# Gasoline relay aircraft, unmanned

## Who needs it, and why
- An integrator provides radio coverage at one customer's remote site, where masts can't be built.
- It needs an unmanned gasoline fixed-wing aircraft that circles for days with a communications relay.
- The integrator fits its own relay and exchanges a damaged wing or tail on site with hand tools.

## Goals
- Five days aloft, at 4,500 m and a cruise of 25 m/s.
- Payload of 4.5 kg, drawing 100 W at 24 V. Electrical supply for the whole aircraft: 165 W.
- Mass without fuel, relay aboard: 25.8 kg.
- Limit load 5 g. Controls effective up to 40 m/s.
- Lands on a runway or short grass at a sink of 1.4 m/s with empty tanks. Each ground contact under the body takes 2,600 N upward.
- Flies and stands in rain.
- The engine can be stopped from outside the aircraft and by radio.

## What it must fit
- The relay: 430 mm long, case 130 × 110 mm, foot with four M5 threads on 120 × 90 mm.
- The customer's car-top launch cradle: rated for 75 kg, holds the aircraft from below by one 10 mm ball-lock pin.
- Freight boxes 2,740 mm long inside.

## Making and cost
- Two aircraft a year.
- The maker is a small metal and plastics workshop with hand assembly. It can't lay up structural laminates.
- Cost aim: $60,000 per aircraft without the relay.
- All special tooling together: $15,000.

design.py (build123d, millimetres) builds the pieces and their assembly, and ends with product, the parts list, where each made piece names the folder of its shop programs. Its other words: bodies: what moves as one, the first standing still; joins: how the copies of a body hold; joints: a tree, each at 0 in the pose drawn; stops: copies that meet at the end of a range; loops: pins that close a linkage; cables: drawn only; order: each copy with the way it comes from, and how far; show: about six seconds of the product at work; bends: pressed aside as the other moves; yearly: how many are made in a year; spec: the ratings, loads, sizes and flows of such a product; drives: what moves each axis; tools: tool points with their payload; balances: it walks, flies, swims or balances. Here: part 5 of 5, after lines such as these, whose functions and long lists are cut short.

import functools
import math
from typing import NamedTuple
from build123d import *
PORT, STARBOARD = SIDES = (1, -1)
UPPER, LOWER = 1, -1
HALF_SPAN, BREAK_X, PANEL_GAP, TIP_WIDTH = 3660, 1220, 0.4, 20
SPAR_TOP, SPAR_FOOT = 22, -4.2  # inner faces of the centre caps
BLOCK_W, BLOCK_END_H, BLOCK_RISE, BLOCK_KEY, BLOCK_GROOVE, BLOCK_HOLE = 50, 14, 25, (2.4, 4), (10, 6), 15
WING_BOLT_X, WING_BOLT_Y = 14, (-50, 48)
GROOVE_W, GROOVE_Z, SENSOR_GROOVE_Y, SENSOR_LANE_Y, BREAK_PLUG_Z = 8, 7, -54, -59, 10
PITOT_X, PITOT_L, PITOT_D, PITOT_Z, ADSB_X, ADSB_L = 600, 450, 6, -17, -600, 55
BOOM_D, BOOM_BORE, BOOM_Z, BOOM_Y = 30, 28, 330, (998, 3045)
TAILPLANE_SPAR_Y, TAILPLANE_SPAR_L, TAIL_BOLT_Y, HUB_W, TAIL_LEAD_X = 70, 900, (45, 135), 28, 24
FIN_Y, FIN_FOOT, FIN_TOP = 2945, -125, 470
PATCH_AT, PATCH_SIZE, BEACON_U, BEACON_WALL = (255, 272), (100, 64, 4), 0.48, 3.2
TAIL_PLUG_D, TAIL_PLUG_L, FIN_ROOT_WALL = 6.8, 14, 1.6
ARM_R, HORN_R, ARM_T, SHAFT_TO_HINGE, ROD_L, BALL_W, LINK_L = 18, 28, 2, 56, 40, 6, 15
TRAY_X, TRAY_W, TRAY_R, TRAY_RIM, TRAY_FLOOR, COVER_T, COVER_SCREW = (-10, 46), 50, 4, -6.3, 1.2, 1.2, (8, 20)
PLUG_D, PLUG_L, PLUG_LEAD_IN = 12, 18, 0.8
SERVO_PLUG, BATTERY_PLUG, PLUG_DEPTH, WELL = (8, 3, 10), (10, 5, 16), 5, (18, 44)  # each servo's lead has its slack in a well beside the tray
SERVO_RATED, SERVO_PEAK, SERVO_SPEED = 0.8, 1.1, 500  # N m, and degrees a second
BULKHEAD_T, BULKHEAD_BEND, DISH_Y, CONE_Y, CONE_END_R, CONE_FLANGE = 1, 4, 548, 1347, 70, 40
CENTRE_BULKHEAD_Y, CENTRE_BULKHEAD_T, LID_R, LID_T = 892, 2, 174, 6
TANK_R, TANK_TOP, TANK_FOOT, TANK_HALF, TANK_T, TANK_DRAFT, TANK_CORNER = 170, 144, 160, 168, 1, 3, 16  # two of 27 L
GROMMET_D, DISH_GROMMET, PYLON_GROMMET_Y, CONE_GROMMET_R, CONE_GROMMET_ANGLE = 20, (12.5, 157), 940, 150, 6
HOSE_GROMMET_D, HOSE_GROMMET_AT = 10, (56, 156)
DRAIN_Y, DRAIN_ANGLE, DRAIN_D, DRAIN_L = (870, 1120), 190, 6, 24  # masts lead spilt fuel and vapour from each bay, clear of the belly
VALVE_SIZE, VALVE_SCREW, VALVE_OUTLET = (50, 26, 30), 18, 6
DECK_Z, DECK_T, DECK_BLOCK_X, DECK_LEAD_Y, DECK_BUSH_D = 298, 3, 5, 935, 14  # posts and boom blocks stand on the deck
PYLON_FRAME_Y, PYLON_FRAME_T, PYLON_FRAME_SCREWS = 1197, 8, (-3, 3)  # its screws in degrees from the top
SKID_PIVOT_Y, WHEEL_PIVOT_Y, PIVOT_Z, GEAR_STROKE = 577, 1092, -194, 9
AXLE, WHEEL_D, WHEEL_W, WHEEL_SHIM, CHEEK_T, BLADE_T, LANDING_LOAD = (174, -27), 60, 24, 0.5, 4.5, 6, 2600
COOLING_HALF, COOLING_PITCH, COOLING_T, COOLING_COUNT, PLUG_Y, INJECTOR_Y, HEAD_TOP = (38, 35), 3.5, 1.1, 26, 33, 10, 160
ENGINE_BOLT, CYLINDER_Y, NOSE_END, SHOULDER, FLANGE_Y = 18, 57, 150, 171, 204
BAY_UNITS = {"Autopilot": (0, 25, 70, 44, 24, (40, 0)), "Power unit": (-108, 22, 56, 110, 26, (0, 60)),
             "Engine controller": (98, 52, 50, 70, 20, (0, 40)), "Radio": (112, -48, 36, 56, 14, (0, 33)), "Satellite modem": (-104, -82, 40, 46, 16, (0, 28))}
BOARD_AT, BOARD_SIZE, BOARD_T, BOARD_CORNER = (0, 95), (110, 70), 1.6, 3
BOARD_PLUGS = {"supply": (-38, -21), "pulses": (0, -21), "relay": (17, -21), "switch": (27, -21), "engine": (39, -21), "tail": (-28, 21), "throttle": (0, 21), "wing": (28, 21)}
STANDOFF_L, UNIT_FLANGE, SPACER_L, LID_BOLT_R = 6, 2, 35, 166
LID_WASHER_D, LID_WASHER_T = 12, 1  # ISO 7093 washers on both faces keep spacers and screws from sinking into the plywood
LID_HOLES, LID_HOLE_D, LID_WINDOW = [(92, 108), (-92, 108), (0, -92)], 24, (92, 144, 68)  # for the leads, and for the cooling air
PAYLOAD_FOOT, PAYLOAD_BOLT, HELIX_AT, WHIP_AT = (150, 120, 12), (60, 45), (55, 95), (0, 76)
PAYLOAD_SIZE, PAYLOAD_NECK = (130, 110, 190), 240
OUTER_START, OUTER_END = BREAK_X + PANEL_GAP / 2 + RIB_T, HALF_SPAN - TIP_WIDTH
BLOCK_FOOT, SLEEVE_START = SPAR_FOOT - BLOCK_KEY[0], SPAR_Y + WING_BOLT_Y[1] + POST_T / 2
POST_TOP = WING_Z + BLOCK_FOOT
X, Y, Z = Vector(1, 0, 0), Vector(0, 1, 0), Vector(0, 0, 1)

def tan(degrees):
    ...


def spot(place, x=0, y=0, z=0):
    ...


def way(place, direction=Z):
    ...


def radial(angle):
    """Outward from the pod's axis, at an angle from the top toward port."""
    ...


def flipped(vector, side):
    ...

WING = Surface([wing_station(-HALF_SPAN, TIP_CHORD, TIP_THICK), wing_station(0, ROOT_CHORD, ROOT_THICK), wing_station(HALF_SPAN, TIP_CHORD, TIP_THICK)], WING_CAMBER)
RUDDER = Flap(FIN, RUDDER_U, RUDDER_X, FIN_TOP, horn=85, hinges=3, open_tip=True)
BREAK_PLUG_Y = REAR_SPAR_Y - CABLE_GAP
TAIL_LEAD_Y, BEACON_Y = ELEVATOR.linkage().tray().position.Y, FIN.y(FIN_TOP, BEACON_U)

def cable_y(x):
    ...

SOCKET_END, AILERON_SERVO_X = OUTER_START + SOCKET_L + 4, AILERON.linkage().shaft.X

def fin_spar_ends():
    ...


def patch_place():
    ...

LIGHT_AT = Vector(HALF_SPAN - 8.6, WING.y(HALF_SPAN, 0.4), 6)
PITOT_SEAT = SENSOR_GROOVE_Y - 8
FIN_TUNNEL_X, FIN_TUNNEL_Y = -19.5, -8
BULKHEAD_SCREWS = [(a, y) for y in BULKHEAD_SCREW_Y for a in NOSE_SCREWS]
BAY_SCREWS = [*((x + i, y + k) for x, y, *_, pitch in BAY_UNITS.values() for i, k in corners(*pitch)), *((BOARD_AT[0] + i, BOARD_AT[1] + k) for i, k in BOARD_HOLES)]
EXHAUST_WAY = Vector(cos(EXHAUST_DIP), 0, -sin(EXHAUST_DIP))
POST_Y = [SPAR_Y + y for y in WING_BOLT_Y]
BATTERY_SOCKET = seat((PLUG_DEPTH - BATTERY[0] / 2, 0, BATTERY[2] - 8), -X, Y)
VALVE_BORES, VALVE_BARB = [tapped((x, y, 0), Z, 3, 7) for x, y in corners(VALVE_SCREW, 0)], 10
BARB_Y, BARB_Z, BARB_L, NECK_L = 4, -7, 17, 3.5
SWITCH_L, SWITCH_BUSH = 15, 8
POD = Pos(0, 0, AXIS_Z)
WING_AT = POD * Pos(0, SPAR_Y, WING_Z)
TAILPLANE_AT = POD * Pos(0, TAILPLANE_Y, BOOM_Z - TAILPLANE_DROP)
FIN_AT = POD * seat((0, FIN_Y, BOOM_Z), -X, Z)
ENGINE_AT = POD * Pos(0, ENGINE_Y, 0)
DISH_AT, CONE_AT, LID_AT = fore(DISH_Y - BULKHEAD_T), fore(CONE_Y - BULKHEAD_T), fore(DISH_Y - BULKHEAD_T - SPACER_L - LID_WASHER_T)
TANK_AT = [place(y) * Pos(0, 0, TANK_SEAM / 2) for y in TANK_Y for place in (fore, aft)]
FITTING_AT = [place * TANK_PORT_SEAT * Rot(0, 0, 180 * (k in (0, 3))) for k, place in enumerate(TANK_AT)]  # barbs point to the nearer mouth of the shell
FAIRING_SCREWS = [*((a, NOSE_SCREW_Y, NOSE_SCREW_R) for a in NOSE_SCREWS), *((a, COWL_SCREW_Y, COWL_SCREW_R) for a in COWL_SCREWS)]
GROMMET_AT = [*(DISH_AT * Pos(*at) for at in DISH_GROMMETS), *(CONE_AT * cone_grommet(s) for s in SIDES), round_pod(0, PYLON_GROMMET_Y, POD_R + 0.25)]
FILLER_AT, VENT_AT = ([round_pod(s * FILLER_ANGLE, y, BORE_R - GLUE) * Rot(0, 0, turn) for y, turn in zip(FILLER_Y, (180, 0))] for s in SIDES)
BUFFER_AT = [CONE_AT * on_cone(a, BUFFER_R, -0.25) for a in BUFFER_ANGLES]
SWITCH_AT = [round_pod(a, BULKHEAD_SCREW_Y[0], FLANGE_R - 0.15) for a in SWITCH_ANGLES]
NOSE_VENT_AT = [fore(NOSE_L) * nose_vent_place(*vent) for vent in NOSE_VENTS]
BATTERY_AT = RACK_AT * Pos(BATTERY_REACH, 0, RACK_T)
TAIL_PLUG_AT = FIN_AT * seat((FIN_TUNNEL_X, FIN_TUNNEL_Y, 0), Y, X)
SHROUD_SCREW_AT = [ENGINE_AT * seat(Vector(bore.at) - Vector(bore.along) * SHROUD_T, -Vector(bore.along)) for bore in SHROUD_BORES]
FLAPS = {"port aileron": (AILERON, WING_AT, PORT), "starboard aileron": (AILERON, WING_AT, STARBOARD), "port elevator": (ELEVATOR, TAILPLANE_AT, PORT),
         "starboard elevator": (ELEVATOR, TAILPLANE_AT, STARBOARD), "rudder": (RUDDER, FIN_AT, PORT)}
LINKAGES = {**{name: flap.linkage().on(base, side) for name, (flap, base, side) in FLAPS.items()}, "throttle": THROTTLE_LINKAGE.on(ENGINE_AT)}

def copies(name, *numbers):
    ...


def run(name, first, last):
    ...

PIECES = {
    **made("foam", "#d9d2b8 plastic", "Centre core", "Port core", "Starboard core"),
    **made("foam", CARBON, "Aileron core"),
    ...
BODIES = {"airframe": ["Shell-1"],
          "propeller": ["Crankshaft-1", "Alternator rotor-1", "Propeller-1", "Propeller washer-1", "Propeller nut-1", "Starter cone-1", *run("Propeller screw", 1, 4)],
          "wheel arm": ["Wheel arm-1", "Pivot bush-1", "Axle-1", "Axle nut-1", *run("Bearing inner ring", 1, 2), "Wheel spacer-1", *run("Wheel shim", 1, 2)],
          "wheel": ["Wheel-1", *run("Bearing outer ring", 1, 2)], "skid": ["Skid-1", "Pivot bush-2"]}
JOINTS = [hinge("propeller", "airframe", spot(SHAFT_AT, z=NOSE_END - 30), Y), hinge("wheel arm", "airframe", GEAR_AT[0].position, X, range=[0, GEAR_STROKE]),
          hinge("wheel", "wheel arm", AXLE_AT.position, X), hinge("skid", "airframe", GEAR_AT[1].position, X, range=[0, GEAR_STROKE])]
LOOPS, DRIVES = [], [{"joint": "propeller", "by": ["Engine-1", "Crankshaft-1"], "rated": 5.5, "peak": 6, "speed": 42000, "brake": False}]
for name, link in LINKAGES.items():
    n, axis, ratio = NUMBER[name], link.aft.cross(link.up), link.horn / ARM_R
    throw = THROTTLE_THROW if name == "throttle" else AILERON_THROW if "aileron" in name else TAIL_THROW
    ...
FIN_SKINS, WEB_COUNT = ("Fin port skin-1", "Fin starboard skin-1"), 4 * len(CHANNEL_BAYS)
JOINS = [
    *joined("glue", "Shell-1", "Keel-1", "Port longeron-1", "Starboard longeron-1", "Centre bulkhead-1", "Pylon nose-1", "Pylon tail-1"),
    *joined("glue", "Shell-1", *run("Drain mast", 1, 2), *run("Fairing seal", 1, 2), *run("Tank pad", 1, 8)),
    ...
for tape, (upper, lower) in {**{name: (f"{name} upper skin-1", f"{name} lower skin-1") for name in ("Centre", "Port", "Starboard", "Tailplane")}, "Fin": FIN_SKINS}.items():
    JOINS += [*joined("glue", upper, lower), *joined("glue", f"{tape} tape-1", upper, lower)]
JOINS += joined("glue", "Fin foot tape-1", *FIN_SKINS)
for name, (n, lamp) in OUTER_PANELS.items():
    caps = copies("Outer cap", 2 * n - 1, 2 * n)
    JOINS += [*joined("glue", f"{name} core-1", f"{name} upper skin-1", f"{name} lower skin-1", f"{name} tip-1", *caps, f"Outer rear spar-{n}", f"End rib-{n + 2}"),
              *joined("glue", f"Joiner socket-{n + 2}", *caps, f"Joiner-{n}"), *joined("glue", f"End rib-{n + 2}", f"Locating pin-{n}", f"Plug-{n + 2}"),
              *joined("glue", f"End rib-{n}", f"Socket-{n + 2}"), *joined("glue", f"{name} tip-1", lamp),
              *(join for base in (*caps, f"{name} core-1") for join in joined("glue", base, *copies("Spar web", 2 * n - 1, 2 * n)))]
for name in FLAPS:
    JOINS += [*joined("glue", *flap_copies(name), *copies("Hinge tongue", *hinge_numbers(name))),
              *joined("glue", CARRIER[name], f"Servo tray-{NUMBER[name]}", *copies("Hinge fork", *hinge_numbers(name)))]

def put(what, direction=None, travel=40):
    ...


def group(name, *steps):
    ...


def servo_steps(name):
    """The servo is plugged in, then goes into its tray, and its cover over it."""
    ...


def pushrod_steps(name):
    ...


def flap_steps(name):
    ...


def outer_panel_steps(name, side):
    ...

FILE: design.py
def pylon_side_steps(name, n, side):
    """A longeron with its plate goes into the shell, and the plate up through its slot."""
    return [group(f"{name} frame", put(f"{name} longeron-1"), put(f"Pylon plate-{n}", -X * side),
            put(run("Longeron screw", 2 * n - 1, 2 * n), X * side), put(run("Longeron nut", 2 * n - 1, 2 * n), -X * side)),
            {"put": [f"@{name} frame"], "path": [[0, 0, -220], [0, -700, 0]]}]


def tank_steps(n, direction, *pads):
    """The outer hoop of pads is pushed in after the tank, on peelable sealant."""
    halves = [group(f"tank half {k}", put(f"Tank half-{k}"), put(f"Tank fitting-{k}", way(FITTING_AT[k - 1])), put(f"Fitting nut-{k}", way(FITTING_AT[k - 1], -Z), 12)) for k in (2 * n - 1, 2 * n)]
    return [*halves, group(f"tank {n}", put(f"@tank half {2 * n - 1}"), put(f"@tank half {2 * n}", Y)), put(f"@tank {n}", direction, 400), put(copies("Tank pad", *pads), direction, 160)]


def gear_steps(n, arm, rubber):
    return [put(f"Gear bracket-{n}", -Z), put(run("Belly screw", 6 * n - 5, 6 * n), -Z), put(rubber, -Z),
            group(f"gear {n}", put(arm), put(f"Pivot bush-{n}", X)), put(f"@gear {n}", -Z), put(f"Pivot bolt-{n}", X), put(f"Pivot nut-{n}", -X)]


def normal_steps(name, places, way_out=1, travel=12, first=1):
    """Each copy comes along its own axis."""
    return [put(f"{name}-{k}", way(place) * way_out, travel) for k, place in enumerate(places, first)]


def fairing_steps(name, first, last, way_out):
    screws = BULKHEAD_SCREWS if name.startswith("Bulkhead") else FAIRING_SCREWS
    return [put(f"{name}-{k}", radial(screws[k - 1][0]) * way_out, 10) for k in range(first, last + 1)]


# Leads and hoses are laid with the pieces that they pass, before a skin or bulkhead closes over them
# Plugs and end ribs are bonded while mated, and the boom blocks are tightened round the sleeve, so that each pair lines up
# The pylon plates are tightened to the longerons in a dry fit, with their tongues in the pylon frame
ORDER = [
    put("Shell-1"), {"put": ["Keel-1"], "path": [[0, 0, 20], [0, -700, 0]]}, *pylon_side_steps("Port", 1, PORT), *pylon_side_steps("Starboard", 2, STARBOARD),
    put("Centre bulkhead-1", -Y, 400), *(step for n, s in enumerate(SIDES, 1) for step in (put(f"Lug bolt-{n}", -X * s, 17), put(f"Lug nut-{n}", X * s, 12))),
    put("Grommet-5", Z, 200), put(run("Pylon brace", 1, 2), Z, 180), put(run("Brace screw", 1, 5), X), put(run("Brace screw", 6, 10), -X),
    group("pylon head", put("Pylon deck-1"), put(run("Deck bush", 1, 2), -Z), put([*run("Wing post", 1, 2), *run("Boom block", 1, 2)], Z), put(run("Deck screw", 1, 8), -Z)),
    put("@pylon head", Z, 70), put(run("Frame screw", 1, 4), X), put(run("Frame screw", 5, 8), -X),
    put("Plug-1", Z), {"put": ["Plug-2"], "path": [[0, -30, 0], [0, 0, 50]]}, put("Pylon nose-1", -Y, 200), put("Pylon tail-1", Y, 300),
    *gear_steps(2, "Skid-1", "Skid stopper-1"), put("Launch socket-1", -Z), put(run("Belly screw", 13, 14), -Z),
    *normal_steps("Filler valve", FILLER_AT, -1), *normal_steps("Filler nut", FILLER_AT), *normal_steps("Tank vent", VENT_AT, -1), *normal_steps("Vent nut", VENT_AT),
    put(run("Drain mast", 1, 2), radial(DRAIN_ANGLE)), put(run("Keel pad", 1, 2), Z, 20),
    put(["Hose grommet-1", "End pad-2", *run("Tank pad", 3, 4)], -Y, 400), put(["End pad-3", *run("Tank pad", 5, 6)], Y, 330), *tank_steps(1, -Y, 1, 2), *tank_steps(2, Y, 7, 8),
    group("front bulkhead", put("Front bulkhead-1"), put(run("Bay standoff", 1, len(BAY_SCREWS)), Y), *fairing_steps("Fairing nut", 1, 8, -1), *fairing_steps("Bulkhead nut", 1, 8, -1),
          put(run("Grommet", 1, 2), -Y, 50), put(run("Lid spacer", 1, 12), -Y, 50), put(run("Lid screw", 13, 24), Y), put("End pad-1", Y)),
    put("@front bulkhead", -Y, 60), *fairing_steps("Bulkhead screw", 1, 8, 1),
    put("Safety switch-1", -way(SWITCH_AT[0]), 20), put("Main switch-1", -way(SWITCH_AT[1]), 20), *normal_steps("Switch boot", SWITCH_AT, travel=20),
    group("rear bulkhead", put("Rear bulkhead-1"), *fairing_steps("Fairing nut", 9, 14, -1), *fairing_steps("Bulkhead nut", 9, 16, -1), *normal_steps("Grommet", GROMMET_AT[2:4], travel=40, first=3),
          put("Gear frame-1", Z, 20), put("Pylon frame-1", -Z, 20), *normal_steps("Tank buffer", BUFFER_AT, -1), put(["Firewall ring-1", "Fuel valve-1"], -Y, 200), put(run("Valve screw", 1, 2), Y),
          put(run("Isolator spacer", 1, 4), Y), put(run("Isolator", 1, 4), Y), put(run("Firewall screw", 1, 4), -Y, 200)),
    put("@rear bulkhead", Y, 100), *fairing_steps("Bulkhead screw", 9, 16, 1), *(put(f"Pylon frame screw-{n}", radial(a), 12) for n, a in enumerate(PYLON_FRAME_SCREWS, 1)),
    *gear_steps(1, "Wheel arm-1", "Stopper-1"),
    group("wheel", put("Wheel-1"), put(["Bearing outer ring-1", "Bearing inner ring-1"], X), put("Wheel spacer-1", -X), put(["Bearing outer ring-2", "Bearing inner ring-2"], -X),
          put("Wheel shim-1", X), put("Wheel shim-2", -X)),
    put("@wheel", -Z), put("Axle-1", X, 50), put("Axle nut-1", -X),
    group("baffle", put("Baffle-1"), put(["Baffle seal-1", *run("Baffle grommet", 1, 3)], -Y)),
    group("cylinder", put(["Engine-1", "Crankshaft-1"]), put(["Throttle body-1", "Throttle valve-1"], -Y), put(run("Throttle screw", 1, 2), -Y, 80),
          put("Shroud-1", Z, 130), *normal_steps("Shroud screw", SHROUD_SCREW_AT)),
    group("engine", put("Engine plate-1"), put("Servo tray-6", -Y), put(run("Tray screw", 1, 2), Y), *servo_steps("throttle"), put("@baffle", Y),
          put("@cylinder", Y, 80), put(run("Engine screw", 1, 4), -Y), put(["Ignition-1", "Header tank-1", "Fuel pump-1"], Y, 260), put(run("Unit screw", 1, 6), -Y),
          *pushrod_steps("throttle"), put("Alternator stator-1", Y, 100), put(run("Stator screw", 1, 3), Y, 100), put("Alternator rotor-1", Y, 100)),
    put("@engine", Y, 60), put(run("Mount screw", 1, 4), Y, 260),
    put([*(f"{name}-1" for name in BAY_UNITS), "Distribution board-1"], -Y, 50), put(run("Bay screw", 1, len(BAY_SCREWS)), -Y, 50),
    group("battery", put("Battery rack-1"), put(run("Battery nut", 1, 4), Z), put("Battery-1", -Z, 70), put(run("Battery screw", 1, 4), -Z, 70), put("Battery plug-1", Y, 12)),
    group("payload", put("Lid-1"), put(run("Lid washer", 1, 12), -Y), put(run("Lid washer", 13, 24), Y),
          put(["Payload-1", *run("Helix antenna", 1, 2), "Whip antenna-1"], -Y), put(run("Payload washer", 1, 4), Y), put(run("Payload screw", 1, 4), Y),
          put("@battery", -Y), put(run("Rack screw", 1, 4), -Y), put(run("Rack nut", 1, 4), Y)),
    put("@payload", -Y), put(run("Lid screw", 1, 12), -Y, 440),
    # The fairings' screws clamp the spacers; until then a drop of adhesive tacks each to the shell
    *fairing_steps("Fairing spacer", 1, 14, 1), put("Fairing seal-1", X), put("Fairing seal-2", -X), put("Engine fairing-1", Y, 460), *fairing_steps("Fairing screw", 9, 14, 1),

    group("exhaust", put("Exhaust pipe-1"), put("Exhaust flange-1", -EXHAUST_WAY)), put("@exhaust", EXHAUST_WAY, 60), put(run("Exhaust screw", 1, 2), EXHAUST_WAY),
    put("Propeller-1", Y), put("Propeller washer-1", Y), put("Propeller nut-1", Y), put("Starter cone-1", Y), put(run("Propeller screw", 1, 4), Y, 70),
    group("nose", put("Nose fairing-1"), *normal_steps("Nose vent", NOSE_VENT_AT)), put("@nose", -Y, 460), *fairing_steps("Fairing screw", 1, 8, 1),
    group("saddle", put("Tail saddle-1"), put(run("Saddle insert", 1, 2), -Z)),
    group("fin spar", put("Fin root-1"), put("Fin spar-1", way(FIN_AT, (fin_spar_ends()[1] - fin_spar_ends()[0]).normalized()), 160), put("Tail socket-1", -Y)),
    group("fin", put("Fin core-1"), put("@fin spar", -X), put("Patch antenna-1", -X), {"put": ["Red light-2"], "path": [[0, 0, -12], [-40, 0, 0]]},
          put("Servo tray-5", X), put("Fin port skin-1", X), put("Fin starboard skin-1", -X), put(["Fin tape-1", "Fin foot tape-1"], -Y), *servo_steps("rudder")),
    group("tailplane spar", put("Tailplane hub-1"), put("Tailplane spar-1", X, 480)),
    group("tailplane", put("Tailplane core-1"), put("@tailplane spar", Z), put(copies("Servo tray", 3, 4), -Z), put("Tailplane lower skin-1", -Z), put("Tailplane upper skin-1", Z),
          put("Tailplane tape-1", -Y), *servo_steps("port elevator"), *servo_steps("starboard elevator")),
    group("sleeve", put("Boom sleeve-1"), put("Socket-2", -Y)),
    group("boom", put("Boom-1"), put("@sleeve", -Y, 140), put("@saddle", Y, 400), put("@fin", Y, 130)),
    put("@boom", Y, 260), put("Boom pin-1", X, 60), put("@tailplane", -Z), put(run("Tailplane screw", 1, 2), -Z), put("Tail plug-1", -Y, 12),
    *flap_steps("port elevator"), *flap_steps("starboard elevator"), *flap_steps("rudder"),
    group("wing block", put("Wing block-1"), put("Socket-1", Z)),
    group("centre panel", put("Centre core-1"), put("Centre lower cap-1", -Z), put(["@wing block"], Z), put([*run("Joiner socket", 1, 2), *run("Centre web", 1, WEB_COUNT)], Z),
          put(["Centre upper cap-1", "Centre rear spar-1"], Z), put("End rib-1", X), put("End rib-2", -X), put("Socket-3", X), put("Socket-4", -X),
          put("Centre lower skin-1", -Z), put("Centre upper skin-1", Z), put("Centre tape-1", -Y), put(["Pitot mount-1", "Transponder antenna-1"], -Z), put("Pitot probe-1", -Y)),
    put("@centre panel", Z, 60), put(run("Wing bolt", 1, 4), Z, 60), *outer_panel_steps("Port", PORT), *outer_panel_steps("Starboard", STARBOARD),
]


def cable(d, finish, *points):
    """Straight runs between the points, with bends of four diameters' radius where there is room."""
    points = [Vector(p) for p in points]
    legs = [b - a for a, b in zip(points, points[1:])]
    through = [(points[0], legs[0])]
    for k, (corner, before, after) in enumerate(zip(points[1:], legs, legs[1:])):
        room = min(before.length * (0.95 if k == 0 else 0.48), after.length * (0.95 if k == len(legs) - 2 else 0.48))
        reach = min(max(4 * d * tan(before.get_angle(after) / 2), d), room)
        through += [(corner - before.normalized() * reach, before), (corner + after.normalized() * reach, after)]
    through.append((points[-1], legs[-1]))
    return {"d": d, "finish": finish, "through": [["airframe", list(p), list(leg.normalized())] for p, leg in through]}


def within(place, *points, side=PORT):
    return [spot(place, *flipped(Vector(p), side)) for p in points]


def bay(*points):
    return within(DISH_AT, *points)


def from_board(plug, height):
    """Straight up from one of the board's plugs."""
    x, y = (a + b for a, b in zip(BOARD_AT, BOARD_PLUGS[plug]))
    return bay((x, y, STANDOFF_L - BULKHEAD_T + BOARD_T), (x, y, height))


def through_grommet(number, x, y):
    return within(GROMMET_AT[number - 1], (x, y, -9), (x, y, 35))


def from_bay(side, x, z, lane, end):
    """Out through one of the front bulkhead's grommets, then along a lane over the tanks."""
    x, z = side * DISH_GROMMET[0] + x, DISH_GROMMET[1] + z
    return [*bay((x, z, 30), (x, z, -14)), *within(POD, (lane[0], 600, lane[1]), (lane[0], end, lane[1]))]


def up_pylon(x, y):
    return within(POD, (x, PYLON_GROMMET_Y + y, 158), (x, PYLON_GROMMET_Y + y, 205))


def barb(number):
    """Out of a tank's fitting."""
    return within(FITTING_AT[number - 1], (0, 13, 6.5), (0, 17, 6.5))


def shell_barb(place, inboard, lead=5):
    """Into one of the two barbs of a filler or vent, from a corner so far in front of it."""
    y = min((BARB_Y, -BARB_Y), key=lambda y: abs(spot(place, y=y).X) * (1 if inboard else -1))
    return within(place, (BARB_L + lead, y, BARB_Z), (BARB_L, y, BARB_Z))


def to_valve(side):
    height, length = VALVE_SIZE[1:]
    return within(CONE_AT, (side * VALVE_BARB + 8, 74, length + 16), (side * VALVE_BARB, 52, length / 2), (side * VALVE_BARB, height / 2 + VALVE_BARB, length / 2))


def to_switch(number):
    return within(SWITCH_AT[number - 1], (0, 0, -SWITCH_L - 16), (0, 0, -SWITCH_L))


def servo_lead(name, swing=0):
    """Into a servo's plug. Its slack lies coiled in the well beside it"""
    link = LINKAGES[name]
    end = spot(link.plug(), z=SERVO_PLUG[2])
    return [*[end + link.inward * 13 + link.aft * swing] * (swing != 0), end + link.inward * 13, end]


SOCKET_TOP = BLOCK_FOOT + PLUG_L


def wing_leads(side, name):
    """From the wing seat to the break, and on to the aileron's servo and the position light."""
    def groove_at(x, dy=0, z=BREAK_PLUG_Z):
        return x, cable_y(x) + dy, z

    servo_x, under_cap = AILERON_SERVO_X, SPAR_TOP - BLOCK_GROOVE[1] / 2
    start = [(BREAK_X + PLUG_L, BREAK_PLUG_Y, BREAK_PLUG_Z), groove_at(BREAK_X + 50)]
    return [cable(3, SIGNAL, *within(WING_AT, (2, WING_BOLT_Y[0], SOCKET_TOP), (2, WING_BOLT_Y[0] + 3, under_cap), (2, BLOCK_RISE + 8, under_cap), (2, 70, 11), groove_at(2),
                                     groove_at(BREAK_X - PLUG_L), side=side)),
            cable(3, SERVO_WIRE, *within(WING_AT, *start, groove_at(servo_x - 56, -1), side=side), *servo_lead(name)),
            cable(2, POWER, *within(WING_AT, *start, groove_at(servo_x - 90, 2, 13), groove_at(servo_x + 40, 0, 13),
                                    groove_at(servo_x + 300, 0, 9), groove_at(OUTER_END + 6, 0, 8.1), (LIGHT_AT.X - 4, LIGHT_AT.Y, LIGHT_AT.Z), side=side))]


def sensor_lead(x, *end):
    top = SOCKET_TOP
    return cable(2, SIGNAL, *within(WING_AT, (0, WING_BOLT_Y[0] - 2, top), (math.copysign(3, x), SENSOR_GROOVE_Y - 2, top + 8), (math.copysign(24, x), SENSOR_GROOVE_Y - 1, top + 8),
                                    (math.copysign(70, x), SENSOR_GROOVE_Y, GROOVE_Z + 2), (x, SENSOR_GROOVE_Y, GROOVE_Z + 2), *end))


def boom_lead(x, z):
    """From the tail's socket, past the boom's pin, to the fin root."""
    start = SLEEVE_START + PLUG_L
    return within(POD, (x, start, BOOM_Z + z), (x, start + 8, BOOM_Z + 1.3 * z), (x, start + 40, BOOM_Z + 1.3 * z), (x, BOOM_Y[1] + 10, BOOM_Z + z))


def tailplane_lead():
    """Down the fin root's tunnel to the tailplane's socket."""
    depth = BOOM_Y[1] - FIN_Y + 10
    return cable(3.5, SERVO_WIRE, *boom_lead(0, -4)[:-1], *within(FIN_AT, (6, depth - 20, 0), (3, depth, 0), (FIN_TUNNEL_X, depth, 0)), spot(TAIL_PLUG_AT, z=TAIL_PLUG_L))


def elevator_lead(side, name):
    return cable(2.5, SERVO_WIRE, *within(TAIL_PLUG_AT, (0, 1.4 * side, -TAIL_PLUG_L), (0, 1.4 * side, -TAIL_PLUG_L - 16)),
                 *within(TAILPLANE_AT, (10, 200, 16), (TAIL_LEAD_X, 150, 18), (TAIL_LEAD_X, TAIL_LEAD_Y, 18), (TAIL_LEAD_X, TAIL_LEAD_Y, 0), (TAIL_LEAD_X + 24, TAIL_LEAD_Y, 0), side=side),
                 *servo_lead(name))


def fin_lead(d, finish, z, *rest):
    y = BOOM_Y[1] - FIN_Y + 10
    return cable(d, finish, *boom_lead(-z, 4)[:-1], *within(FIN_AT, (3, y - 20, z), (3, y, z), (22, y, z), (50, y, z + 6), (50, y + 25, 9), (50, y + 52, 9), *rest))


PAYLOAD_BACK = SPACER_L + LID_WASHER_T + LID_T + PAYLOAD_NECK
POWER, SIGNAL, SERVO_WIRE, HOSE = "red rubber", "black rubber", "#d8641c rubber", "#e0c030 rubber"
# Rails. The alternator (36 V, 250 W) feeds the power unit, which charges the battery (22.2 V, 7 Ah) and gives:
#   24 V 5 A    payload, which has its own coax to the patch antenna
#   5 V 3 A     autopilot, and from it the radio, the satellite modem, the pitot's sensor and the antennas
#   7.4 V 12 A  distribution board: six servos (1.5 A at stall each, on fuses of their own, pulses from the autopilot, encoders inside),
#               the position lights, and through its stop transistor 3 A for the engine controller
# The engine controller drives ignition, injector and pump, and reads speed, head temperature, manifold pressure and the header's level switch,
# all by the engine harness. It opens one side of the fuel valve at a time, and changes tanks by the clock or when the header's level falls.
# The alternator's lead holds three phases and the Hall sensors' wires; the power unit parks the propeller through it with 3 A.
# The main switch works the power unit's switch input, which takes all three rails off; the battery has its own 20 A fuse.
# The outside safety switch and the radio's relay lie in series in the stop transistor's gate: either one stops the engine and shuts the fuel off.
# Every lead is sheathed and carries its own return; a servo's has three cores: plus, minus and pulse.
# The wing's plug takes 8 poles from the board (ailerons, lights), and 4 poles (pitot: 5 V, return, two for data) and the transponder's coax from the autopilot.
# The tail's plug takes 9 poles from the board (elevators, rudder, beacon), and the payload's coax.
# Hoses are clamped on their barbs. The bulkheads' grommets are packed with peelable sealant against fuel vapour; the pylon's is open, and its
# air sweeps the fuel bay out through the drain masts
CABLES = [
    cable(5, POWER, spot(BATTERY_AT * BATTERY_SOCKET, z=BATTERY_PLUG[2]), *bay((0, -83, 200), (*LID_HOLES[2], 90), (*LID_HOLES[2], 18), (-56, -26, 18), (-80, -26, 18))),  # battery to power unit
    cable(3, POWER, *bay((-80, 38, 20), (-35, 38, 20))),  # power unit to autopilot
    cable(5, POWER, *from_board("supply", 27), *bay((-80, 72, 27))),  # board to power unit
    cable(4, SIGNAL, *from_board("pulses", 24), *bay((0, 47, 24))),  # servo pulses
    cable(3, SIGNAL, *bay((35, 38, 18), (73, 38, 18))),  # autopilot to engine controller
    cable(3, SIGNAL, *bay((35, 8, 15), (60, 8, 15), (102, -2, 15), (102, -20, 15))),  # autopilot to radio
    cable(2.5, SIGNAL, *bay((-35, 10, 24), (-73, 10, 24), (-73, -45, 24), (-92, -48, 15), (-92, -59, 15))),  # autopilot to modem
    cable(4, POWER, *from_board("engine", 22), *bay((73, 72, 22))),  # board to engine controller
    cable(2.5, SIGNAL, *from_board("relay", 28), *bay((64, 50, 28), (64, 0, 28), (82, -40, 14), (94, -40, 14))),  # board to the radio's relay
    cable(4, POWER, *bay((-100, 77, 18), (*LID_HOLES[1], 18), (*LID_HOLES[1], 75), (-52, 30, 150), (-52, 30, PAYLOAD_BACK))),  # power unit to payload
    cable(2.5, SIGNAL, *bay((30, 47, 26), (30, 55, 32), (*LID_HOLES[0], 28), (*LID_HOLES[0], 54), (HELIX_AT[0] + 12, HELIX_AT[1] - 4, 54))),  # positioning antenna
    cable(2.5, SIGNAL, *bay((-118, -59, 14), (-118, -48, 14), (-146, -36, 16), (-146, 80, 16), (-98, 110, 22), (-98, 110, 54), (-HELIX_AT[0] - 12, HELIX_AT[1] - 4, 54))),  # satellite antenna
    cable(2.5, SIGNAL, *bay((122, -20, 14), (122, 0, 14), (122, 0, 52), (86, WHIP_AT[1], 52), (WHIP_AT[0] + 10, WHIP_AT[1], 52))),  # radio's antenna
    cable(3, SIGNAL, *from_board("switch", 30), *bay((66, 80, 30), (128, 40, 30)), *to_switch(1)),  # safety switch
    cable(2.5, SIGNAL, *bay((-94, -33, 28), (-94, -46, 28), (122, -36, 28)), *to_switch(2)),  # main switch
    cable(6, SERVO_WIRE, *from_board("wing", 30), *from_bay(PORT, 0, 4.6, (9, 169), 890), *up_pylon(4.4, 0), *within(POD, (1.8, POST_Y[0], 270), (1.8, POST_Y[0], POST_TOP - PLUG_L))),  # wing harness
    cable(3.5, SIGNAL, *bay((10, 47, 26), (10, 56, 31)), *from_bay(PORT, -5.5, 0, (3, 169), 890), *up_pylon(0, -5.5),
          *within(POD, (-3, POST_Y[0], 268), (-3, POST_Y[0], POST_TOP - PLUG_L))),  # autopilot to the wing's plug: pitot, and the transponder's coax
    cable(6, SERVO_WIRE, *from_board("tail", 30), *from_bay(STARBOARD, 0, 4.6, (-9, 169), 890), *up_pylon(-4.4, 0),
          *within(POD, (-1.7, DECK_LEAD_Y, 280), (-1.7, DECK_LEAD_Y, BOOM_Z), (-1.7, SLEEVE_START - PLUG_L, BOOM_Z))),  # tail harness
    cable(3, SIGNAL, *bay((-34, 42, PAYLOAD_BACK), (-34, 42, 160), (-86, 112, 75), (-86, 112, 28), (-50, 138, 30)), *from_bay(STARBOARD, 5.5, 0, (-2.5, 169), 890), *up_pylon(0, 5.5),
          *within(POD, (3, DECK_LEAD_Y, 280), (3, DECK_LEAD_Y, BOOM_Z), (3, SLEEVE_START - PLUG_L, BOOM_Z))),  # payload to the tail's plug: the patch antenna's coax
    cable(6, SIGNAL, *bay((80, 87, 20), (72, 122, 26)), *from_bay(STARBOARD, 0, -4.6, (-10, 159), 1150), spot(POD, -7, PYLON_FRAME_Y, 152),
          *through_grommet(4, 3.6, 0), *within(POD, (-30, 1320, 120)), *within(ENGINE_AT, (-52, -24, 62), (-52, 26, 62), (-56, 28, 17))),  # engine harness
    cable(5, POWER, *bay((-86, 77, 26), (-66, 122, 28)), *from_bay(STARBOARD, -5.2, 0, (-10, 152.5), 1150), spot(POD, -7, PYLON_FRAME_Y, 146),
          *through_grommet(4, -3.6, 0), *within(POD, (-46, 1306, 116), (-80, 1352, 44)),
          *within(ENGINE_AT, (-80, -24, 0), (-80, 14, 0), (-74, 56, 0), (-40, 118, 0), (-24.5, 136, 0), (-24.5, NOSE_END, 0))),  # alternator
    cable(3, SERVO_WIRE, *from_board("throttle", 30), *from_bay(PORT, 0, -4.6, (4, 159), 1150), spot(POD, 6, PYLON_FRAME_Y, 152),
          *through_grommet(3, -4, 0), *within(POD, (28, 1320, 125)), *servo_lead("throttle", 30)),  # throttle servo
    cable(3, POWER, *bay((88, 87, 14), (68, 130, 20)), *from_bay(PORT, 5, -1, (10, 152.5), 1150), *within(POD, (4, 1226, 142), (0, 1248, 120)),
          *within(CONE_AT, (0, 0, VALVE_SIZE[2] + 24), (0, 0, VALVE_SIZE[2]))),  # fuel valve
    cable(4, SIGNAL, *within(ENGINE_AT, (-48, 40, 17), (-46, 38, 70), (-43, PLUG_Y, 100), (-43, PLUG_Y, 156), (-5, PLUG_Y, 156))),  # spark plug
    cable(3, SIGNAL, *within(ENGINE_AT, (-48, 14, 17), (-43, 14, 50), (-43, INJECTOR_Y, 156), (-6, INJECTOR_Y, 156))),  # injector and sensors
    cable(3, POWER, *within(ENGINE_AT, (-54, 14, -17), (-54, 14, -56), (-30, 14, -56))),  # fuel pump
    cable(2, SIGNAL, *within(ENGINE_AT, (-54, 40, -17), (-54, 40, -44), (54, 40, -44), (54, 40, -17))),  # level switch
    *wing_leads(PORT, "port aileron"), *wing_leads(STARBOARD, "starboard aileron"),
    sensor_lead(PITOT_X, (PITOT_X, SENSOR_GROOVE_Y, PITOT_Z), (PITOT_X, PITOT_SEAT, PITOT_Z)), sensor_lead(ADSB_X, (ADSB_X, SENSOR_GROOVE_Y, WING.height(ADSB_X, SENSOR_GROOVE_Y, LOWER))),
    tailplane_lead(), elevator_lead(PORT, "port elevator"), elevator_lead(STARBOARD, "starboard elevator"),
    fin_lead(2.5, SERVO_WIRE, 0, (48.5, spot(RUDDER.linkage().tray(), TRAY_X[1] + 12).Y, 1), spot(RUDDER.linkage().tray(), TRAY_X[1] + WELL[0] - 2, 0, 5),
             *within(RUDDER.linkage().plug(), (0, 0, SERVO_PLUG[2] + 6), (0, 0, SERVO_PLUG[2]))),
    fin_lead(2.5, SIGNAL, 2.5, (60, 178, 8), (PATCH_AT[0] - 70, PATCH_AT[1] - 45, 4), spot(patch_place(), -PATCH_SIZE[0] / 2, -26, 1)),
    fin_lead(1.5, POWER, -2, (60, 178, 9), (PATCH_AT[0] - 40, PATCH_AT[1] - 33, 6), (PATCH_AT[0] + 36, BEACON_Y - 2, 5), (FIN_TOP - 40, BEACON_Y, 0), (FIN_TOP - 9.5, BEACON_Y, 0)),
    # Fuel: each tank's pick-up leads through its filler to its side of the valve. The pump drives the fuel into the header tank and on to the injector;
    # the header's float lets air out to the rear vent. The front vent's second barb is capped
    *(cable(5, HOSE, *within(FITTING_AT[n - 1], (0, 0, -7), (0, 0, -60)), spot(TANK_AT[n - 1], 0, 14 - TANK_FOOT, 110)) for n in (2, 4)),  # soft pick-ups, whose weighted ends follow the fuel
    cable(5, HOSE, *barb(2), *within(POD, (40, 735, 153), (29, 560, 144)), *shell_barb(FILLER_AT[0], True, 24)),
    cable(5, HOSE, *shell_barb(FILLER_AT[0], False, 24)[::-1], *within(POD, (96, 559, 141), (96, 610, 141), (HOSE_GROMMET_AT[0], 690, HOSE_GROMMET_AT[1]), (HOSE_GROMMET_AT[0], 1060, HOSE_GROMMET_AT[1]),
                                                                   (49, 1110, 151), (49, 1170, 146), (46, 1222, 144), (34, 1250, 120)), *to_valve(-1)),
    cable(5, HOSE, *barb(4), *within(POD, (27, 1181, 142)), *shell_barb(FILLER_AT[1], True, 30)),
    cable(5, HOSE, *shell_barb(FILLER_AT[1], False)[::-1], *within(POD, (62, 1222, 143), (48, 1250, 116)), *to_valve(1)),
    cable(5, HOSE, *barb(1), *within(POD, (-29, 561, 144)), *shell_barb(VENT_AT[0], True, 24)),
    cable(5, HOSE, *barb(3), *within(POD, (-40, 1050, 153), (-29, 1179, 144)), *shell_barb(VENT_AT[1], True, 24)),
    cable(5, HOSE, *within(CONE_AT, (0, 0, -VALVE_BARB), (0, 0, -VALVE_BARB - 17)), *within(ENGINE_AT, (0, -20, -56), (0, 0, -56))),
    cable(5, HOSE, *within(ENGINE_AT, (30, 14, -56), (54, 14, -56), (54, 14, -17))),
    cable(5, HOSE, *within(ENGINE_AT, (48, 14, 17), (44, 14, 50), (44.5, INJECTOR_Y, 157), (6, INJECTOR_Y, 157))),
    cable(5, HOSE, *within(ENGINE_AT, (56, 26, 17), (52, 24, 62), (52, -24, 62)), *within(POD, (34, 1320, 116)), *through_grommet(3, 3.6, 0)[::-1],
          *within(POD, (-10, 1236, 136), (-58, 1226, 140)), *shell_barb(VENT_AT[1], False)),
]

product = {
    "name": "Long-endurance gasoline UAV",
    "yearly": 2,
    "pieces": PIECES, "bodies": BODIES, "joins": JOINS, "joints": JOINTS, "loops": LOOPS, "drives": DRIVES, "order": ORDER, "cables": CABLES,
    "stops": [{"joint": joint, "at": angle, "between": [arm, f"Gear bracket-{n}"]} for joint, arm, n in (("wheel arm", "Wheel arm-1", 1), ("skid", "Skid-1", 2)) for angle in (0, GEAR_STROKE)],
    "bends": [["Stopper-1", "Wheel arm-1"], ["Skid stopper-1", "Skid-1"]],
    "tools": [{"on": "Lid-1", "at": list(spot(LID_AT, z=LID_T + PAYLOAD_NECK + PAYLOAD_SIZE[2] / 2)), "payload_kg": 4.5}],
    "balances": True,
    "show": [{"move": {"throttle": -40, "propeller": 360}, "seconds": 0.7, "steady": True},
             {"move": {"throttle": 40, "propeller": 1440, "port elevator": 25, "starboard elevator": 25}, "seconds": 1, "steady": True},
             {"move": {"propeller": 2880, "port elevator": 0, "starboard elevator": 0, "port aileron": 20, "starboard aileron": -20, "rudder": 25}, "seconds": 1.2, "steady": True},
             {"move": {"propeller": 4320, "port aileron": -20, "starboard aileron": 20, "rudder": -25}, "seconds": 1.2, "steady": True},
             {"move": {"throttle": -40, "propeller": 5130, "port aileron": 0, "starboard aileron": 0, "rudder": 0, "port elevator": -15, "starboard elevator": -15}, "seconds": 1.2},
             {"move": {"wheel arm": GEAR_STROKE, "skid": GEAR_STROKE, "wheel": 720}, "seconds": 0.8}],
    "spec": {"size": [2 * HALF_SPAN, None, None], "grams": 25800, "volts": 24, "watts": 165,
             "loads": [*({"on": copy, "newtons": LANDING_LOAD, "way": [0, 0, 1]} for copy in ("Wheel-1", "Skid-1")),
                       *({"joint": name, "newton_metres": round(SERVO_PEAK * HORN_R / ARM_R, 2)} for name in FLAPS)]},
}
